We build battery modules for stationary storage and want a second source of cells that does not depend on lithium. We need a sealed, rechargeable prismatic sodium-ion cell that drops into our existing 280-format module.

1. Volume: 1,000,000 cells a year. This is a low-price product, and cost matters more than energy density.
2. Size: 173.2 to 175.1 mm wide, 71.3 to 72.7 mm thick and 206.4 to 207.6 mm high over the terminals. It stands upright on a flat cold plate.
3. Terminals: both on top, on the centreline, 123.0 ±0.2 mm apart and 2.5 to 3.1 mm above the top face. Our aluminium busbars are laser-welded on, and each needs a flat at least 14 mm across. The positive pole must be recognisable by touch.
4. Capacity: at least 140 Ah and 380 Wh.
5. Mass: at most 4.7 kg.
6. Current: 75 A in normal duty and 300 A at peak, with at most 30 W of heat in the cell at 300 A.
7. Temperature: discharge from -40 to 70 °C.
8. Fault gas: released upwards into our duct, whose opening is 50 x 25 mm, long side across the cell, over the middle of the top. Release at 0.5 to 0.9 MPa. With the outlet blocked, the clamped case must stay tight at 1.2 MPa once; it may deform.
9. Handling: cells are clamped broad face to broad face with 3 kN. A terminal must withstand a twist of 6 Nm when bars are fitted.
10. Insulation: at least 200 megohm at 500 V from either pole to the case, measured dry. Sides and base must be insulated from neighbouring cells and the cold plate.
11. Service: none. The cell stays sealed for life; our module supplies the fuse and the management system.

---

**What the brief fixes**

The envelope, terminal pitch and duct are given, so the freedom lies inside the box. The hard cases are 300 A with 30 W of heat, which allows 30/300² = 0.33 milliohm, and 1.2 MPa on large flat walls. At a million cells a year, every piece must come from a press, a mould, a die or a winder.

**Filling a rectangular box with wound strip**

Stacked sheets would fill the box best. But 65 mm of stack at 0.37 mm a layer set is about 175 cathode sheets a cell, or 175 million a year to cut and place. Winding makes one continuous strip.

A single flat roll 65 mm thick has end arcs of 32.5 mm radius and wastes about 8% of the rectangle at its corners. Two rolls, each 32.5 mm thick, waste half of that. They also halve the stack of foils in each tab weld. I choose two.

Each roll has 42 coated cathode turns. The cathode carries sodium iron phosphate-pyrophosphate, the anode hard carbon, both on 15 µm aluminium foil. Sodium does not alloy with aluminium, so the anode needs no copper.

About 13.7 m of cathode, 182 mm high and coated on both faces, gives 5 m² a roll. With 170 g/m², 95% active and 110 mAh/g, both rolls give 177 Ah on the first charge. The hard carbon keeps about 22 Ah, which leaves 155 Ah, or 442 Wh at 2.85 V.

The anode overhangs the cathode by 1 mm at each edge, and the separator overhangs the anode by the same. The anode also has a turn inside and a turn outside all cathode coat, so no coat is left unopposed.

**Room to swell**

With tape and bag the rolls are 65.3 mm thick in a 69.9 mm bore. That is 93%, with 4.6 mm free. If the anode coats grow by 10%, they take 2.2 mm.

**A can with one seam**

An extruded tube would need a welded floor as well as a lid, which doubles the seam to be leak-tested. A drawn can has only the lid seam. Its depth is 2.8 times its thickness, so it takes several draws, rounded corners and an anneal. It is 3003 aluminium, 0.8 mm thick.

The 2 mm lid is stamped from the same alloy. Its rebate lies on the can's rim, and a tapered plug with 0.05 mm of play a side centres it and backs the laser seam. At 1.2 MPa the seam on the long side carries 1.2 × 69.9/2 = 42 N/mm, or 52 MPa across the wall in plain tension. Bending governs, though: a lid held at its edges would bring 1.2 × 69.9²/12 = 489 N·mm per mm, and the wall folds at about 145 × 0.8²/4 = 23. Lid and walls will bulge for good, which the brief allows, but it isn't shown that the seam folds without tearing. Its strain must be worked out before release; if it is too high, the lid must be thicker or ribbed.

Clamping at 3 kN puts about 4 MPa on the narrow walls, floor and lid if they share it evenly. A 0.8 mm wall, pinned over 70 mm, buckles at about 8 MPa.

**Getting 300 A through the lid without a leak**

Each electrode has two tongues on each of 42 turns. At each pole, both rolls together bring 168 foils, 52 mm wide: 131 mm² and 2.3 A/mm². They are welded under a 1.5 mm connector, which offers 156 mm² along the inner edges of the two tab welds. The post is 12.9 mm across at its narrowest full-current section, again 131 mm².

Moulding plastic straight between post and lid would save a seal, but a rigid joint has nothing to follow the metal as it expands. I use an EPDM ring between the lid and a terminal plate inside. The plate stops on the post's shoulder, so a fixed stop sets the gap: 2.0 mm of rubber is squeezed to 1.4 mm, or 30%. An error of 0.1 mm in the gap gives 25 to 35%. A 1 mm ring squeezed by 0.3 mm would range from 20 to 40%.

The outside insulator is PPS with 40% glass, injected round the post before the post meets the lid, so neither rubber nor PP sees the hot mould. The post's rim is a hexagon, 19 mm across flats, and six pegs key the collar into blind pits in the lid. At 6 Nm each peg takes 6000/(6 × 10.5) = 95 N, about 70 MPa in bearing if they share it evenly; the lid yields at about 145 MPa. The positive collar has a lug that can be felt.

Post and plate are cold-headed in 1050 aluminium, for conductivity and for welding to aluminium bars. The pad is one piece with the post, with no seam under the busbar weld.

**Releasing gas at the right pressure**

Scoring the lid itself would mean coining through nearly all of its 2 mm. A separate 0.5 mm disc of 1050, annealed after coining, needs a score only 0.415 mm deep, which leaves 0.085 mm. The scored flap is about 11.3 mm wide. At a shear strength of about 50 MPa its straight side tears at 2 × 50 × 0.085/11.3 = 0.75 MPa. Bulging should bring this down, to an estimated 0.65 MPa. A 10 mm unscored length retains the flap.

The disc is welded into a recess from below. Gas reaches it through slots in the lower insulator.

**Filling, then closing for good**

Electrolyte enters through a 3 mm hole. After the first charge an EPDM plug closes it and keeps liquid away from the weld. A 0.6 mm aluminium cap, flush in its seat, is then welded over it.

**Keeping the rolls in place and off the metal**

A moulded PP insulator under the lid has feet that end 0.5 mm above the rolls and keep them down. A folded PP bag surrounds them. A 1 mm die-cut spacer lifts the bag's ends off the can's floor radius and lets electrolyte in from below.

Outside, a wound polyester wrap laps itself and a bottom patch by 15 mm. The lap lies on a narrow face, so it adds nothing to the clamped thickness. A die-cut polycarbonate patch covers the lid.

**Order of assembly**

1. Coin and anneal the disc, then weld it into the lid. Mould the collars on the posts and set them in the lid.
2. From below, add lower insulator, rings and terminal plates; centre the posts in a fixture, press the plates home and weld.
3. Wind and press the rolls. Lay them open, weld the tabs to the connectors, tape these welds, and weld the connectors to posts and plates.
4. Fold and tape the rolls together; add bag and spacer.
5. Slide on the can, weld the seam and test for leaks.
6. Bake, fill, charge, draw off gas, plug and cap.
7. Add vent film, bottom patch, wrap and top patch.

**Check against the brief**

1. Volume and cost: each process suits a million a year; not costed.
2. Size: met, 174.2 mm over the wrap's lap, 71.7 mm thick, 207.2 mm high.
3. Terminals: height, flat and marking are met, at 2.7 mm proud, with a 15.6 mm flat inside the rounded edge and a lug on the positive. The pitch is 123 mm, but 0.1 mm of play at each collar can use up the whole ±0.2 mm. A fixture therefore centres the posts while the plates are pressed home; to be tested, and if they shift afterwards, the collars need a closer fit.
4. Capacity: 155 Ah and 442 Wh by calculation; to be tested.
5. Mass: estimated at 4.2 kg; to be weighed.
6. Heat: 27 W at 300 A and 1.7 W at 75 A if resistance is 0.3 milliohm; to be tested. Current crowds in the connector close to the post, so the test puts a temperature probe on that spot.
7. Temperature: to be tested. Common grades of FKM lose their spring near -20 °C, so the rings are EPDM, in a mineral-filled grade, since carbon black could conduct from pole to lid. EPDM also stiffens in deep cold, so the terminal seal needs a leak test at -40 °C. It lets more moisture through than FKM, which the test over the cell's life must cover.
8. Gas: the 44 x 20 mm vent window fits the duct. Opening pressure is to be tested, and so is the 1.2 MPa case once the seam's bending is worked out. The score must hold 0.01 mm. In metal left hard by coining, at about 70 MPa in shear, even 0.075 mm could hold to 2 × 70 × 0.075/11.3 = 0.93 MPa. The disc is therefore annealed, which adds a furnace pass; at the thick limit of 0.095 mm it then tears at 2 × 50 × 0.095/11.3 = 0.84 MPa. Burst tests must still set the score's thickness; the model has only the calculated one.
9. Clamping and twist: acceptable by calculation; to be tested. The pegs' play lets a terminal turn about half a degree each way.
10. Insulation: sides and base are covered; resistance is to be tested. The base is recessed by at least 0.1 mm inside the wrap's turned-in edge, which costs some contact with the cold plate. How much warmer this makes the cell at 300 A is still to be calculated; if too much, a further film must fill the recess.
11. Service: nothing needs opening, and welds close lid, vent and filling port. The terminals rely on their rubber rings, whose tightness over the cell's life is to be tested.

The EPDM rings and the annealed disc must both be tested before you release the cell for production, because one keeps the electrolyte in and the other lets fault gas out in time.

design.py (build123d, millimetres) builds the pieces and their assembly, and ends with product, the parts list, where each made piece names the folder of its shop programs. Its other words: bodies: what moves as one, the first standing still; joins: how the copies of a body hold; flexible: thin and springy; order: each copy with the way it comes from, and how far; in_place: wound, tied or threaded where it sits; yearly: how many are made in a year; spec: the ratings, loads, sizes and flows of such a product; tools: tool points with their payload; fills: oil, gas, sand, potting or vacuum in a vessel, not drawn.

FILE: design.py
"""Prismatic sodium-ion cell, 2.85 V, 150 Ah. Fuse, management system and clamping belong to the pack."""
from functools import cache

from build123d import *


WIDTH, THICK, SHOULDER, HEIGHT = 174.1, 71.7, 204.5, 207.2
TERMINAL_PITCH, PAD_D = 123, 16  # prismatic 280 terminals, flat and seamless for welded bars
COLLAR_D, COLLAR_DROP = 24.5, 0.6
LUG_REACH, LUG_W, LUG_ANGLE = 15, 4, 135  # marks the positive pole
VENT_L, VENT_W = 44, 20
CODE_X, CODE_SIZE = -24, 7
CORNER_R = 3
FILM, HEM, WRAP_LAP, TURN_UNDER = 0.1, 2.5, 15, 18  # the wrap laps itself and the bottom patch by 15 for creepage
PATCH_T, PATCH_INSET, PATCH_PLAY = 0.3, 0.3, 0.4
DRAFT, RULE_R = 1, 0.5  # of mouldings; corners of die-cut films

# Can and lid
CAN_W, CAN_T = WIDTH - 2 * FILM, THICK - 2 * FILM
WALL = 0.8
BORE_W, BORE_T, BORE_R = CAN_W - 2 * WALL, CAN_T - 2 * WALL, CORNER_R - WALL
LID_T, LID_HOLE, COIN = 2, 15.6, 0.6  # COIN: depth of the lid's rebate, pits and cap seat
LID_PLAY, LEAD_IN = 0.05, 20  # the lid lies on the can's rim; its tapered plug centres it and backs the seam
VENT_RISE, VENT_INSET, VENT_LAND = 0.3, 0.5, 2.5  # raised rim, recessed below for the disc
SEAT_L, SEAT_W = VENT_L - 2 * VENT_INSET, VENT_W - 2 * VENT_INSET
MOUTH_L, MOUTH_W = SEAT_L - 2 * VENT_LAND, SEAT_W - 2 * VENT_LAND
DISC_L, DISC_W, DISC_T = SEAT_L - 0.4, SEAT_W - 0.4, 0.5
SCORE_INSET, SCORE_W, SCORE_LEFT, HINGE_L = 1, 0.7, 0.085, 10  # coined within 0.01 and annealed, to tear at 0.5 to 0.9 MPa; the case holds 1.2
FILL_X, FILL_D, WELL_D, WELL_DEPTH = 24, 3, 7, 1.4
CAP_D, CAP_PLAY = 11, 0.03  # flush in its seat for a butt weld
PLUG_D, PLUG_L, PLUG_TIP, PLUG_HEAD_D, PLUG_HEAD_T = 3.7, 4, 1.5, 4.6, 0.6  # squeezed 19%
PIT_D, PEG_H, PEG_PLAY = 3, 0.5, 0.1  # pegs of collars and lower insulator, in blind pits of the lid

# Terminal: a twist of 6 Nm goes from the post's hexagon through the collar and its pegs into the lid
RIM_D, RIM_AF, RIM_T, RIM_GAP, KEYS, KEY_R = 21.5, 19, 0.9, 0.8, 6, 10.5
BOSS_D, PILOT_D = 13.8, 11
PLATE_D, PLATE_T, PLATE_BORE, WELD_ROOM_D, WELD_ROOM = 26, 2.2, 13, 16, 0.3
WELD_PLAY = 0.1  # on the diameter of a butt weld
SEAL_D, SEAL_T, SEAL_GAP, SEAL_NECK, SEAL_ROOM = 19, 2, 1.4, 1, 22  # squeezed 30% when the plate meets the post's shoulder
EDGE_R = 0.2
CONNECTOR_L, CONNECTOR_W, CONNECTOR_T, CONNECTOR_R, NOTCH_W = 60, 58, 1.5, 2, 14

# Rolls: 10 m2 of cathode coat give 177 Ah on the first charge (110 mAh/g); the hard carbon keeps 22 (35 mAh/g),
# which leaves 155 Ah, at N/P 1.16. With tape and bag they fill 93% of the can's thickness; the rest is room to swell.
TURNS, FLAT_L, CORE_R = 42, 137.5, 0.3
FOIL, CATHODE_COAT, ANODE_COAT, SEPARATOR_T = 0.015, 0.085, 0.065, 0.02  # 170 and 65 g/m2 a face, 95% active
CATHODE_T, ANODE_T = FOIL + 2 * CATHODE_COAT, FOIL + 2 * ANODE_COAT
ROLL_H, OVERHANG, LEAD = 186, 1, 5  # separator beyond anode, anode beyond cathode: at the edges, at the ends
LAYER_SET = CATHODE_T + ANODE_T + 2 * SEPARATOR_T
CORE_T, SLEEVE_T = 8 * SEPARATOR_T, 3 * SEPARATOR_T
ANODE_R = CORE_R + CORE_T
CATHODE_R = ANODE_R + ANODE_T + SEPARATOR_T
ROLL_T = 2 * (CATHODE_R + TURNS * LAYER_SET + FOIL + SLEEVE_T)
TAB_X, TAB_W, TAB_Y, TAB_LAP, TAB_RISE, TAB_R = 42.5, 52, 26, 12, 1.5, 0.5  # a roll laid open clears the lid
BUNDLE_T = 2 * TURNS * FOIL
TAPE_T, TAPE_W, TAPE_PITCH, TAPE_MARGIN = 0.05, 25, 110, 2.5
SPACER_L, SPACER_W, SPACER_T, WET_HOLE, WET_PITCH, WET_HOLES = 167, 65, 1, 4, 30, 5
BAG_W, BAG_T, BAG_R, BAG_FOLD = FLAT_L + ROLL_T + 2 * TAPE_T, 2 * (ROLL_T + TAPE_T), 3, 0.1  # inside
BAG_DROP, END_FLAP, FLAP_GAP, PLY = 2, 15, 0.5, 0.15  # PLY: from one flap of the bag to the next
SHELF_T, FOOT_W, FOOT_PLAY, TROUGH_W, PORT_D = 1.3, 9, 0.5, 26, 11  # lower insulator
PEG_PITCH = 50, 40
SLOT_L, SLOT_W, SLOT_PITCH, SLOTS = 30, 4, 6, 9  # grille

# Levels above the floor
CAN_Z = 2 * FILM
LID_TOP = SHOULDER - PATCH_T - FILM
LID_Z = LID_TOP - LID_T
CAN_H = LID_Z + COIN - CAN_Z
PLATE_TOP = LID_Z - SEAL_GAP
COLLAR_H = HEIGHT - COLLAR_DROP - LID_TOP
CONNECTOR_Z = PLATE_TOP - PLATE_T - CONNECTOR_T
SPACER_Z = CAN_Z + WALL
BAG_Z = SPACER_Z + SPACER_T
BAG_H = LID_Z - BAG_DROP - BAG_Z
ROLL_Z = BAG_Z + FILM
FOOT_H = LID_Z - ROLL_Z - ROLL_H - FOOT_PLAY
POLES = (-TERMINAL_PITCH / 2, TERMINAL_PITCH / 2)
ON_FLOOR = (Align.CENTER, Align.CENTER, Align.MIN)


def rounded_tub(width, thick, height, radius):
    with BuildPart() as tub:
        Box(width, thick, height, align=ON_FLOOR)
        fillet(tub.edges() - tub.edges().group_by(Axis.Z)[-1], radius)
    return tub.part


def make_can():
    with BuildPart() as can:
        add(rounded_tub(CAN_W, CAN_T, CAN_H, CORNER_R))
        with Locations((0, 0, WALL)):
            add(rounded_tub(BORE_W, BORE_T, CAN_H, BORE_R), mode=Mode.SUBTRACT)
    return can.part


def coined_lid():
    """The lid before it is pierced."""
    with BuildPart() as lid:
        with BuildSketch(Plane.XY.offset(COIN)):
            RectangleRounded(CAN_W, CAN_T, CORNER_R)
        extrude(amount=LID_T - COIN)
        with BuildSketch(Plane.XY.offset(COIN)):  # plug
            RectangleRounded(BORE_W - 2 * LID_PLAY, BORE_T - 2 * LID_PLAY, BORE_R - LID_PLAY)
        extrude(amount=-COIN, taper=LEAD_IN)
        for z, mode in ((LID_T, Mode.ADD), (0, Mode.SUBTRACT)):  # vent seat
            with BuildSketch(Plane.XY.offset(z)):
                SlotOverall(SEAT_L + 2 * VENT_RISE, SEAT_W + 2 * VENT_RISE, rotation=90)
            extrude(amount=VENT_RISE, taper=45, mode=mode)
        for z, mode in ((0, Mode.ADD), (LID_T, Mode.SUBTRACT)):  # well of the fill port
            with Locations((FILL_X, 0, z - WELL_DEPTH)):
                Cone(WELL_D / 2, WELL_D / 2 + WELL_DEPTH, WELL_DEPTH, align=ON_FLOOR, mode=mode)
        with BuildSketch(Plane.XY.offset(LID_T)):  # pits that key the collars, and the cap's seat
            with GridLocations(TERMINAL_PITCH, 0, 2, 1), PolarLocations(KEY_R, KEYS):
                Circle(PIT_D / 2)
            with Locations((FILL_X, 0)):
                Circle(CAP_D / 2 + CAP_PLAY)
        extrude(amount=-COIN, mode=Mode.SUBTRACT)
        with BuildSketch():  # pits that locate the lower insulator
            with GridLocations(*PEG_PITCH, 2, 2):
                Circle(PIT_D / 2)
        extrude(amount=COIN, mode=Mode.SUBTRACT)
    return lid.part


def make_lid():
    with BuildPart() as lid:
        add(coined_lid())
        with BuildSketch():
            SlotOverall(MOUTH_L, MOUTH_W, rotation=90)
            with GridLocations(TERMINAL_PITCH, 0, 2, 1):
                Circle(LID_HOLE / 2)
            with Locations((FILL_X, 0)):
                Circle(FILL_D / 2)
        extrude(amount=2 * LID_T, both=True, mode=Mode.SUBTRACT)
    return lid.part


def make_burst_disc():
    with BuildPart() as disc:
        with BuildSketch():
            SlotOverall(DISC_L, DISC_W)
        extrude(amount=DISC_T)
        with BuildSketch(Plane.XY.offset(DISC_T)):
            for inset, mode in ((SCORE_INSET, Mode.ADD), (SCORE_INSET + SCORE_W, Mode.SUBTRACT)):
                SlotOverall(MOUTH_L - 2 * inset, MOUTH_W - 2 * inset, mode=mode)
            Rectangle(HINGE_L, DISC_W, align=(Align.CENTER, Align.MIN), mode=Mode.SUBTRACT)  # retains the flap
        extrude(amount=SCORE_LEFT - DISC_T, taper=30, mode=Mode.SUBTRACT)
    return disc.part


def make_vent_film():
    with BuildPart() as film:
        with BuildSketch():
            SlotOverall(SEAT_L, SEAT_W)
        extrude(amount=FILM)
    return film.part


def revolved(profile, rounded=()):
    """A round piece from its half section (radius, height), with some corners rounded."""
    with BuildPart() as piece:
        with BuildSketch(Plane.XZ) as section:
            Polygon(*profile, align=None)
            for corner in rounded:
                fillet(section.vertices().sort_by_distance(profile[corner])[0], EDGE_R)
        revolve(axis=Axis.Z)
    return piece.part


def make_fill_plug():
    return revolved([(0, -PLUG_L), (FILL_D / 3, -PLUG_L), (PLUG_D / 2, PLUG_TIP - PLUG_L), (PLUG_D / 2, 0),
                     (PLUG_HEAD_D / 2, 0), (PLUG_HEAD_D / 2, PLUG_HEAD_T), (0, PLUG_HEAD_T)], rounded=[1])


def make_fill_cap():
    with BuildPart() as cap:
        Cylinder(CAP_D / 2, COIN, align=ON_FLOOR)
    return cap.part


def headed_post():
    """From the lid's top: pilot for the connector, spigot for the plate, boss, round rim and pad."""
    tip, seam, shoulder, top = (z - LID_TOP for z in (CONNECTOR_Z, PLATE_TOP - PLATE_T + WELD_ROOM, PLATE_TOP, HEIGHT))
    spigot, rim = (PLATE_BORE - WELD_PLAY) / 2, RIM_GAP + RIM_T
    return revolved([(0, tip), (PILOT_D / 2, tip), (PILOT_D / 2, seam), (spigot, seam), (spigot, shoulder),
                     (BOSS_D / 2, shoulder), (BOSS_D / 2, RIM_GAP), (RIM_D / 2, RIM_GAP), (RIM_D / 2, rim),
                     (PAD_D / 2, rim), (PAD_D / 2, top), (0, top)], rounded=[2, 6, 9, 10])


def make_post():
    with BuildPart() as post:
        add(headed_post())
        with BuildSketch():
            RegularPolygon(RIM_AF / 2, 6, major_radius=False)
        extrude(amount=HEIGHT - CONNECTOR_Z, both=True, mode=Mode.INTERSECT)
    return post.part


def make_terminal_plate():
    """Inside the cell, on the post's shoulder; its seam is sunk clear of the connector."""
    seam = WELD_ROOM - PLATE_T
    return revolved([(PLATE_BORE / 2, 0), (PLATE_BORE / 2, seam), (WELD_ROOM_D / 2, seam), (WELD_ROOM_D / 2, -PLATE_T),
                     (PLATE_D / 2, -PLATE_T), (PLATE_D / 2, 0)], rounded=[2, 4, 5])


def make_seal_ring():
    """At its free thickness; the neck lines the lid's hole."""
    top = SEAL_GAP + SEAL_NECK
    return revolved([(BOSS_D / 2, 0), (SEAL_D / 2, 0), (SEAL_D / 2, SEAL_T), (LID_HOLE / 2, SEAL_T),
                     (LID_HOLE / 2, top), (BOSS_D / 2, top)])


def make_collar(lug=False):
    """The upper insulator, moulded round the post's hexagon before either meets the lid."""
    with BuildPart() as collar:
        with BuildSketch():
            Circle(COLLAR_D / 2)
        extrude(amount=COLLAR_H, taper=DRAFT)
        fillet(collar.edges().group_by(Axis.Z)[-1], EDGE_R)
        if lug:
            with BuildSketch():
                with PolarLocations(LUG_REACH / 2, 1, LUG_ANGLE):
                    RectangleRounded(LUG_REACH, LUG_W, LUG_W / 4)
            extrude(amount=COLLAR_H, taper=DRAFT)
        with BuildSketch():
            Circle(LID_HOLE / 2 - PEG_PLAY)
        extrude(amount=SEAL_NECK - LID_T)
        with BuildSketch():
            with PolarLocations(KEY_R, KEYS):
                Circle(PIT_D / 2 - PEG_PLAY)
        extrude(amount=-PEG_H)
        add(make_post(), mode=Mode.SUBTRACT)
    return collar.part


def feet(inset):
    """The lower insulator's two end feet and its trough, which hold the rolls down; with an inset, their hollows."""
    with BuildPart() as blocks:
        with BuildSketch():
            RectangleRounded(TROUGH_W - 2 * inset, BAG_T - 2 * inset, BAG_R - inset)
            with GridLocations(BAG_W - FOOT_W, 0, 2, 1):
                RectangleRounded(FOOT_W - 2 * inset, BAG_T - 2 * inset, BAG_R - inset)
        extrude(amount=inset - FOOT_H, taper=DRAFT)
        fillet(blocks.edges().group_by(Axis.Z)[0], 1.5 * SHELF_T - inset)
    return blocks.part


def grille():
    """Slots through the trough's floor and both its walls: gas reaches the vent from the rolls and the headspace."""
    with BuildPart() as slots:
        with BuildSketch():
            with GridLocations(0, SLOT_PITCH, 1, SLOTS):
                SlotOverall(SLOT_L, SLOT_W)
        extrude(amount=-FOOT_H, taper=DRAFT)
    return slots.part


def make_lower_insulator():
    with BuildPart() as insulator:
        with BuildSketch():
            RectangleRounded(BAG_W, BAG_T, BAG_R)
        extrude(amount=-SHELF_T, taper=DRAFT)
        add(feet(0))
        add(feet(SHELF_T), mode=Mode.SUBTRACT)
        add(grille(), mode=Mode.SUBTRACT)
        with GridLocations(*PEG_PITCH, 2, 2):
            Cylinder(PIT_D / 2 - PEG_PLAY, PEG_H, align=ON_FLOOR)
        with BuildSketch():
            with GridLocations(TERMINAL_PITCH, 0, 2, 1):
                Circle(SEAL_ROOM / 2)
            with Locations((FILL_X, 0)):
                Circle(PORT_D / 2)
            with GridLocations(BAG_W - FOOT_W, 4 * SLOT_PITCH, 2, 3):  # drains
                Circle(SLOT_W / 2)
        extrude(amount=-FOOT_H, mode=Mode.SUBTRACT)
    return insulator.part


def make_connector():
    """About its post; the wings point to -x, each side of the fill port."""
    with BuildPart() as connector:
        with BuildSketch() as outline:
            with Locations((PLATE_D / 2, 0)):
                Rectangle(CONNECTOR_L, CONNECTOR_W, align=(Align.MAX, Align.CENTER))
            with Locations((POLES[0], 0)):
                SlotCenterToCenter(2 * FILL_X, NOTCH_W, mode=Mode.SUBTRACT)
            fillet(outline.vertices().group_by(Axis.X)[0] + outline.vertices().group_by(Axis.X)[-1], CONNECTOR_R)
            Circle((PILOT_D + WELD_PLAY) / 2, mode=Mode.SUBTRACT)
        extrude(amount=CONNECTOR_T)
    return connector.part


def spiral(radius, thick, turns, early=0):
    """Section of a strip wound flat from an inside radius: straights and half circles. Its last turn may end early."""
    end, flanks = FLAT_L / 2, []
    for first in (radius, radius + thick):
        edges = []
        for r in (first + turn * LAYER_SET for turn in range(turns)):
            edges += [CenterArc((end, LAYER_SET / 2), r - LAYER_SET / 2, -90, 180)] if edges else []
            edges += [Line((end, r), (-end, r)), CenterArc((-end, 0), r, 90, 180), Line((-end, -r), (end, -r))]
        edges[-1] = Line((-end, -r), (end - early, -r))
        flanks.append(edges)
    inner, outer = flanks
    return Face(Wire([*inner, Line(inner[-1] @ 1, outer[-1] @ 1), *outer[::-1], Line(outer[0] @ 0, inner[0] @ 0)]))


@cache
def anode_section(grow=0):
    """The anode and the core that it closes, grown on both faces. It has a turn inside and one outside all cathode coat."""
    strip = spiral(ANODE_R - grow, ANODE_T + 2 * grow, TURNS + 1, early=LEAD if grow else 2 * LEAD)
    with BuildSketch() as section:
        add(strip)
        SlotCenterToCenter(FLAT_L, 2 * (ANODE_R + ANODE_T + grow))  # the lead turn laps itself
    return section.sketch


def tab_bundle(radius, side):
    """Two foil tongues a turn, gathered over the roll's middle and led in a slack loop to the connector's underside."""
    top, knee, bend = CONNECTOR_Z - ROLL_Z, ROLL_H + TAB_RISE, TAB_R + BUNDLE_T / 2
    roots = [half * (radius + turn * LAYER_SET) for turn in range(TURNS) for half in (-1, 1)]
    lap, edge, spread = top - BUNDLE_T / 2, TAB_Y - ROLL_T / 2, max(roots) + FOIL / 2
    run, neck = lap - 2 * bend, lap - 3 * bend
    with BuildPart() as bundle:
        with BuildSketch(Plane.YZ if side > 0 else Plane.YZ.rotated((0, 0, 180))):
            with BuildLine():
                CenterArc((bend, neck), bend, 180, -90)
                Line((bend, run), (edge, run))
                CenterArc((edge, lap - bend), bend, -90, 180)
                Line((edge, lap), (edge - TAB_LAP, lap))
            trace(line_width=BUNDLE_T)
            # The fan of tongues is drawn solid
            Polygon((-spread, knee), (spread, knee), (spread, knee + FILM), (BUNDLE_T / 2, neck), (-BUNDLE_T / 2, neck),
                    (-spread, knee + FILM), align=None)
            with Locations([(y, knee) for y in roots]):
                Rectangle(FOIL, TAB_RISE + 3 * OVERHANG, align=(Align.CENTER, Align.MAX))
        extrude(amount=TAB_W / 2, both=True)
    return bundle.part


def make_cathode(side):
    # Sodium polyanion coats on aluminium foil, with a ceramic band on the tongues' roots, as one material
    strips = spiral(CATHODE_R, CATHODE_T, TURNS, early=3 * LEAD), spiral(CATHODE_R, FOIL, TURNS + 1)
    with BuildPart() as cathode:
        with BuildSketch(Plane.XY.offset(2 * OVERHANG)):
            SlotCenterToCenter(FLAT_L, ROLL_T - 2 * SLEEVE_T)  # the last turn is bare foil and laps itself
            offset(amount=-FOIL, mode=Mode.SUBTRACT)
            for strip in strips:
                add(strip)
        extrude(amount=ROLL_H - 4 * OVERHANG)
        with Locations((-TAB_X, 0)):
            add(tab_bundle(CATHODE_R + CATHODE_T / 2, side))
    return cathode.part


def make_separator():
    """Two films, one on each face of the anode; they meet beyond the ends of the electrodes."""
    # Both films are one piece here
    with BuildPart() as separator:
        with BuildSketch():
            add(anode_section(SEPARATOR_T))
            add(anode_section(), mode=Mode.SUBTRACT)
        extrude(amount=ROLL_H)
    return separator.part


def make_anode(side):
    # Hard carbon coats on aluminium foil, as one material
    with BuildPart() as anode:
        with BuildSketch(Plane.XY.offset(OVERHANG)):
            add(anode_section())
            SlotCenterToCenter(FLAT_L, 2 * ANODE_R, mode=Mode.SUBTRACT)
        extrude(amount=ROLL_H - 2 * OVERHANG)
        with Locations((TAB_X, 0)):
            add(tab_bundle(ANODE_R + ANODE_T / 2, side))
    return anode.part


def film_turns(radius, thick):
    with BuildPart() as turns:
        with BuildSketch():
            SlotCenterToCenter(FLAT_L, 2 * radius)
            offset(amount=-thick, mode=Mode.SUBTRACT)
        extrude(amount=ROLL_H)
    return turns.part


def make_roll_core():
    """The lead-in turns of separator film."""
    return film_turns(ANODE_R, CORE_T)


def make_roll_sleeve():
    """The closing turns of separator film."""
    return film_turns(ROLL_T / 2, SLEEVE_T)


def make_weld_tape():
    # Its margin is pressed up onto the connector; drawn flat
    with BuildPart() as tape:
        with BuildSketch():
            RectangleRounded(TAB_W + 2 * TAPE_MARGIN, TAB_LAP + TAPE_MARGIN, RULE_R)
        extrude(amount=TAPE_T)
    return tape.part


def make_roll_tape():
    """A band round both rolls."""
    with BuildPart() as tape:
        with BuildSketch():
            RectangleRounded(BAG_W, BAG_T, ROLL_T / 2 + TAPE_T)
            offset(amount=-TAPE_T, mode=Mode.SUBTRACT)
        extrude(amount=TAPE_W / 2, both=True)
    return tape.part


def film_channel(across, height, radius):
    """Section of film folded to a U, `across` wide inside."""
    with BuildSketch() as channel:
        RectangleRounded(across + 2 * FILM, 3 * height, radius + FILM, align=(Align.CENTER, Align.MIN))
        offset(amount=-FILM, mode=Mode.SUBTRACT)
        Rectangle(2 * across, 2 * height, mode=Mode.INTERSECT)
    return channel.sketch


def make_inner_bag():
    """One sheet folded up round the rolls. On each narrow face the front flap covers the rear and the end flap."""
    leg, flap = FILM + BAG_FOLD, FILM + BAG_T - BAG_R
    with BuildPart() as bag:
        with BuildSketch(Plane((0, BAG_T / 2 + FILM, leg), (-1, 0, 0))):
            add(film_channel(BAG_W, flap, BAG_R))
        extrude(amount=BAG_H - leg)
        Box(2 * BAG_W, BAG_T - 2 * BAG_R, END_FLAP + FLAP_GAP, align=ON_FLOOR, mode=Mode.SUBTRACT)
        with BuildSketch(Plane((0, -BAG_T / 2 - FILM, leg), (1, 0, 0))):
            add(film_channel(BAG_W + 2 * PLY, flap, BAG_R))
        extrude(amount=BAG_H - leg)
        for plane, across, along, legs in ((Plane.YZ, BAG_T, BAG_W, BAG_H), (Plane.XZ, BAG_W, BAG_T, END_FLAP)):
            with BuildSketch(plane):
                add(film_channel(across, legs, BAG_FOLD))
            extrude(amount=along / 2 - BAG_R, both=True)
        with GridLocations(WET_PITCH, ROLL_T, WET_HOLES, 2):  # electrolyte reaches the rolls from below
            Hole(WET_HOLE / 2)
    return bag.part


def make_bottom_spacer():
    """Its slots lead electrolyte from the can's walls to the holes of the bag."""
    with BuildPart() as spacer:
        with BuildSketch():
            RectangleRounded(SPACER_L, SPACER_W, CORNER_R)
            with GridLocations(WET_PITCH, SPACER_W, WET_HOLES, 2):
                SlotCenterToCenter(SPACER_W - ROLL_T, WET_HOLE, rotation=90, mode=Mode.SUBTRACT)
        extrude(amount=SPACER_T)
    return spacer.part


def make_bottom_patch():
    with BuildPart() as patch:
        with BuildSketch():
            RectangleRounded(CAN_W - 2 * CORNER_R, CAN_T - 2 * CORNER_R, RULE_R)  # on the can's flat floor
        extrude(amount=FILM)
    return patch.part


def make_outer_wrap():
    """One uncut band, wound round the can and turned in over the bottom patch and the lid."""
    # The pleats at its corners are drawn as one ply
    with BuildPart() as wrap:
        add(rounded_tub(WIDTH, THICK, LID_TOP + FILM, CORNER_R + FILM))
        with Locations((WIDTH / 2, 0, CORNER_R + FILM)):  # lap
            Box(2 * FILM, WRAP_LAP, LID_TOP - CORNER_R, align=ON_FLOOR)
        with Locations((0, 0, FILM)):
            add(rounded_tub(CAN_W, CAN_T, LID_TOP - FILM, CORNER_R), mode=Mode.SUBTRACT)
        for z, turn_in in ((0, TURN_UNDER), (LID_TOP, HEM)):
            with BuildSketch(Plane.XY.offset(z)):
                RectangleRounded(CAN_W - 2 * turn_in, CAN_T - 2 * turn_in, RULE_R)
            extrude(amount=FILM, mode=Mode.SUBTRACT)
    return wrap.part


def make_top_patch():
    with BuildPart() as patch:
        with BuildSketch():
            RectangleRounded(WIDTH - 2 * PATCH_INSET, THICK - 2 * PATCH_INSET, CORNER_R - PATCH_INSET)
            with GridLocations(TERMINAL_PITCH, 0, 2, 1):
                Circle(COLLAR_D / 2 + PATCH_PLAY, mode=Mode.SUBTRACT)
            with Locations((POLES[0], 0)), PolarLocations(LUG_REACH / 2, 1, LUG_ANGLE):
                RectangleRounded(LUG_REACH + 2 * PATCH_PLAY, LUG_W + 2 * PATCH_PLAY, LUG_W / 4, mode=Mode.SUBTRACT)
            SlotOverall(VENT_L, VENT_W, rotation=90, mode=Mode.SUBTRACT)
            with Locations((CODE_X, 0)):
                RectangleRounded(CODE_SIZE, CODE_SIZE, RULE_R, mode=Mode.SUBTRACT)
        extrude(amount=PATCH_T)
    return patch.part


if __name__ == "__main__":
    post, plate, seal, connector = make_post(), make_terminal_plate(), make_seal_ring(), make_connector()
    core, separator, sleeve = make_roll_core(), make_separator(), make_roll_sleeve()
    weld_tape, roll_tape = make_weld_tape(), make_roll_tape()
    front, rear = Pos(0, -ROLL_T / 2, ROLL_Z), Pos(0, ROLL_T / 2, ROLL_Z)
    tab_welds = GridLocations(2 * TAB_X, 2 * TAB_Y - TAB_LAP - TAPE_MARGIN, 2, 2)
    assembly = Compound(children=[
        Pos(0, 0, CAN_Z) * make_can(),  # Can-1
        Pos(0, 0, LID_Z) * make_lid(),  # Lid-1
        Location((0, 0, LID_Z + VENT_RISE - DISC_T), 90) * make_burst_disc(),  # Burst disc-1
        Location((0, 0, LID_TOP + VENT_RISE), 90) * make_vent_film(),  # Vent film-1
        Pos(FILL_X, 0, LID_TOP - WELL_DEPTH) * make_fill_plug(),  # Fill plug-1
        Pos(FILL_X, 0, LID_TOP - COIN) * make_fill_cap(),  # Fill cap-1
        Pos(0, 0, LID_Z) * make_lower_insulator(),  # Lower insulator-1
        *[Pos(x, 0, LID_TOP) * post for x in POLES],  # Post
        *[Pos(x, 0, PLATE_TOP) * seal for x in POLES],  # Seal ring
        *[Pos(x, 0, PLATE_TOP) * plate for x in POLES],  # Terminal plate
        Pos(POLES[0], 0, LID_TOP) * make_collar(lug=True),  # Positive collar-1
        Pos(POLES[1], 0, LID_TOP) * make_collar(),  # Negative collar-1
        Location((POLES[0], 0, CONNECTOR_Z), 180) * connector,  # Connector-1
        Pos(POLES[1], 0, CONNECTOR_Z) * connector,  # Connector-2
        front * make_cathode(-1),  # Front cathode-1
        front * make_anode(-1),  # Front anode-1
        rear * make_cathode(1),  # Rear cathode-1
        rear * make_anode(1),  # Rear anode-1
        *[roll * core for roll in (front, rear)],  # Roll core
        *[roll * separator for roll in (front, rear)],  # Separator
        *[roll * sleeve for roll in (front, rear)],  # Roll sleeve
        *[Pos(Z=CONNECTOR_Z - BUNDLE_T - TAPE_T) * place * weld_tape for place in tab_welds],  # Weld tape
        *[Pos(Z=ROLL_Z + (ROLL_H + side * TAPE_PITCH) / 2) * roll_tape for side in (-1, 1)],  # Roll tape
        Pos(0, 0, BAG_Z) * make_inner_bag(),  # Inner bag-1
        Pos(0, 0, SPACER_Z) * make_bottom_spacer(),  # Bottom spacer-1
        Pos(0, 0, FILM) * make_bottom_patch(),  # Bottom patch-1
        Pos(0, 0, 0) * make_outer_wrap(),  # Outer wrap-1
        Pos(0, 0, SHOULDER - PATCH_T) * make_top_patch(),  # Top patch-1
    ])

UP, DOWN = [0, 0, 1], [0, 0, -1]
product = {
    "name": "Prismatic sodium-ion cell",
    "yearly": 1000000,
    "pieces": {
        "Can": {"folder": "can", "material": "aluminium 3003-H14", "finish": "aluminium"},
        "Lid": {"folder": "lid", "material": "aluminium 3003-H14", "finish": "aluminium"},
        "Burst disc": {"folder": "burst_disc", "material": "aluminium 1050-O", "finish": "aluminium"},  # annealed after coining
        "Vent film": {"folder": "vent_film", "material": "polyester film", "finish": "#e6e8ea plastic"},
        "Fill plug": {"folder": "fill_plug", "material": "rubber EPDM", "finish": "black rubber"},
        "Fill cap": {"folder": "fill_cap", "material": "aluminium 3003-H14", "finish": "aluminium"},
        "Lower insulator": {"folder": "lower_insulator", "material": "PP", "finish": "white plastic"},
        "Post": {"folder": "post", "material": "aluminium 1050-H14", "finish": "aluminium"},
        "Seal ring": {"folder": "seal_ring", "material": "rubber EPDM", "finish": "black rubber"},  # mineral-filled, to insulate
        "Terminal plate": {"folder": "terminal_plate", "material": "aluminium 1050-H14", "finish": "aluminium"},
        "Positive collar": {"folder": "positive_collar", "material": "PPS-GF40", "finish": "white plastic"},
        "Negative collar": {"folder": "negative_collar", "material": "PPS-GF40", "finish": "white plastic"},
        "Connector": {"folder": "connector", "material": "aluminium 1050-H14", "finish": "aluminium"},
        "Front cathode": {"folder": "front_cathode", "material": "aluminium winding", "finish": "graphite"},
        "Front anode": {"folder": "front_anode", "material": "aluminium winding", "finish": "graphite"},
        "Rear cathode": {"folder": "rear_cathode", "material": "aluminium winding", "finish": "graphite"},
        "Rear anode": {"folder": "rear_anode", "material": "aluminium winding", "finish": "graphite"},
        "Roll core": {"folder": "roll_core", "material": "insulation winding", "finish": "white plastic"},
        "Separator": {"folder": "separator", "material": "insulation winding", "finish": "white plastic"},
        "Roll sleeve": {"folder": "roll_sleeve", "material": "insulation winding", "finish": "white plastic"},
        "Weld tape": {"folder": "weld_tape", "material": "polyimide film", "finish": "#c8821e plastic"},
        "Roll tape": {"folder": "roll_tape", "material": "insulation winding", "finish": "#2f8f5b plastic"},
        "Inner bag": {"folder": "inner_bag", "material": "PP", "finish": "clear", "flexible": True},
        "Bottom spacer": {"folder": "bottom_spacer", "material": "PP", "finish": "white plastic"},
        "Bottom patch": {"folder": "bottom_patch", "material": "polyester film", "finish": "#424246 plastic"},
        "Outer wrap": {"folder": "outer_wrap", "material": "insulation winding", "finish": "#424246 plastic", "flexible": True},
        "Top patch": {"folder": "top_patch", "material": "PC V0", "finish": "#424246 plastic"},
    },
    "bodies": {"cell": ["Can-1"]},
    "joins": [
        # Laser welds
        ["Lid-1", "Can-1", "weld"], ["Burst disc-1", "Lid-1", "weld"], ["Fill cap-1", "Lid-1", "weld"],
        *[[f"{piece}-{n}", f"Post-{n}", "weld"] for piece in ("Terminal plate", "Connector") for n in (1, 2)],
        *[[f"Connector-{n}", f"Terminal plate-{n}", "weld"] for n in (1, 2)],
        # Ultrasonic welds of the tabs
        ["Front cathode-1", "Connector-1", "weld"], ["Rear cathode-1", "Connector-1", "weld"],
        ["Front anode-1", "Connector-2", "weld"], ["Rear anode-1", "Connector-2", "weld"],
        # Heat welds
        ["Inner bag-1", "Lower insulator-1", "weld"], ["Bottom spacer-1", "Inner bag-1", "weld"],
        ["Positive collar-1", "Post-1", "overmould"], ["Negative collar-1", "Post-2", "overmould"],
        ["Fill plug-1", "Lid-1", "press"],
        # No glue: winding tension and the separator's hot-pressed coat hold these
        ["Front cathode-1", "Separator-1", "glue"], ["Front anode-1", "Separator-1", "glue"],
        ["Rear cathode-1", "Separator-2", "glue"], ["Rear anode-1", "Separator-2", "glue"],
        ["Roll core-1", "Front anode-1", "glue"], ["Roll core-2", "Rear anode-1", "glue"],
        ["Roll sleeve-1", "Front cathode-1", "glue"], ["Roll sleeve-2", "Rear cathode-1", "glue"],
        # Self-adhesive films
        ["Weld tape-1", "Front cathode-1", "glue"], ["Weld tape-2", "Rear cathode-1", "glue"],
        ["Weld tape-3", "Front anode-1", "glue"], ["Weld tape-4", "Rear anode-1", "glue"],
        *[[f"Roll tape-{n}", f"Roll sleeve-{roll}", "glue"] for n in (1, 2) for roll in (1, 2)],
        ["Vent film-1", "Lid-1", "glue"], ["Bottom patch-1", "Can-1", "glue"], ["Outer wrap-1", "Can-1", "glue"],
        ["Outer wrap-1", "Bottom patch-1", "glue"], ["Top patch-1", "Outer wrap-1", "glue"], ["Top patch-1", "Lid-1", "glue"],
    ],
    "order": [
        {"put": ["Lid-1"]},
        {"put": ["Burst disc-1"], "from": DOWN, "travel": 10},
        # Each collar is injected round its post, not put on
        *[{"group": pole, "steps": [{"put": [f"Post-{n}"]}, {"put": [f"{pole} collar-1"], "from": UP, "travel": 10}]}
          for n, pole in ((1, "Positive"), (2, "Negative"))],
        {"put": ["@Positive"], "from": UP, "travel": 15},
        {"put": ["@Negative"], "from": UP, "travel": 15},
        {"put": ["Lower insulator-1"], "from": DOWN, "travel": 20},
        {"put": ["Seal ring-1", "Seal ring-2"], "from": DOWN, "travel": 20},
        {"put": ["Terminal plate-1", "Terminal plate-2"], "from": DOWN, "travel": 20},  # pressed home cold, and welded
        # Both electrodes and both separator films are wound at once
        *[{"group": roll, "steps": [
            {"put": [f"Roll core-{n}"]},
            {"put": [f"{roll} anode-1"], "in_place": "wound"},
            {"put": [f"Separator-{n}"], "in_place": "wound"},
            {"put": [f"{roll} cathode-1"], "in_place": "wound"},
            {"put": [f"Roll sleeve-{n}"], "in_place": "wound"}]} for n, roll in ((1, "Front"), (2, "Rear"))],
        # For welding, the rolls are laid open to each side on their tabs, then folded together again
        {"group": "rolls", "steps": [
            {"put": ["@Front"]},
            {"put": ["@Rear"], "from": [0, 1, 0], "travel": 20},
            {"put": ["Connector-1", "Connector-2"], "from": UP, "travel": 10},
            {"put": ["Weld tape-1", "Weld tape-2"], "from": [-1, 0, 0], "travel": 70},
            {"put": ["Weld tape-3", "Weld tape-4"], "from": [1, 0, 0], "travel": 70}]},
        {"put": ["@rolls"], "from": DOWN, "travel": 30},
        {"put": ["Roll tape-1", "Roll tape-2"], "in_place": "wound"},
        {"put": ["Inner bag-1"], "from": DOWN, "travel": 210},  # folded round the rolls
        {"put": ["Bottom spacer-1"], "from": DOWN, "travel": 10},
        {"put": ["Can-1"], "from": DOWN, "travel": 210},
        {"put": ["Fill plug-1"], "from": UP, "travel": 10},  # after baking, filling and the first charge
        {"put": ["Fill cap-1"], "from": UP, "travel": 10},
        {"put": ["Vent film-1"], "from": UP, "travel": 10},
        {"put": ["Bottom patch-1"], "from": DOWN, "travel": 10},
        {"put": ["Outer wrap-1"], "in_place": "wound"},
        {"put": ["Top patch-1"], "from": UP, "travel": 10},
    ],
    # NaPF6 in carbonates: only the free part; 0.6 litres in the pores count in the rolls' mass
    "fills": [{"in": "Can-1", "of": "electrolyte", "litres": 0.08}],
    "spec": {"size": [WIDTH + FILM, THICK, HEIGHT], "grams": 4200, "volts": 2.85, "amps": 300, "ka": 10, "watts_lost": 27,
             "mates": [["Outer wrap-1", "prismatic 280", [0, 0, 0], UP]],
             "loads": [{"in": "Can-1", "bar": 12}],  # once, clamped, with the vent blocked: the case bulges and stays tight
             "swap": {"pull": UP, "grip": "Outer wrap-1", "release": "cut the welded bars", "live": False, "tools": True}},
}
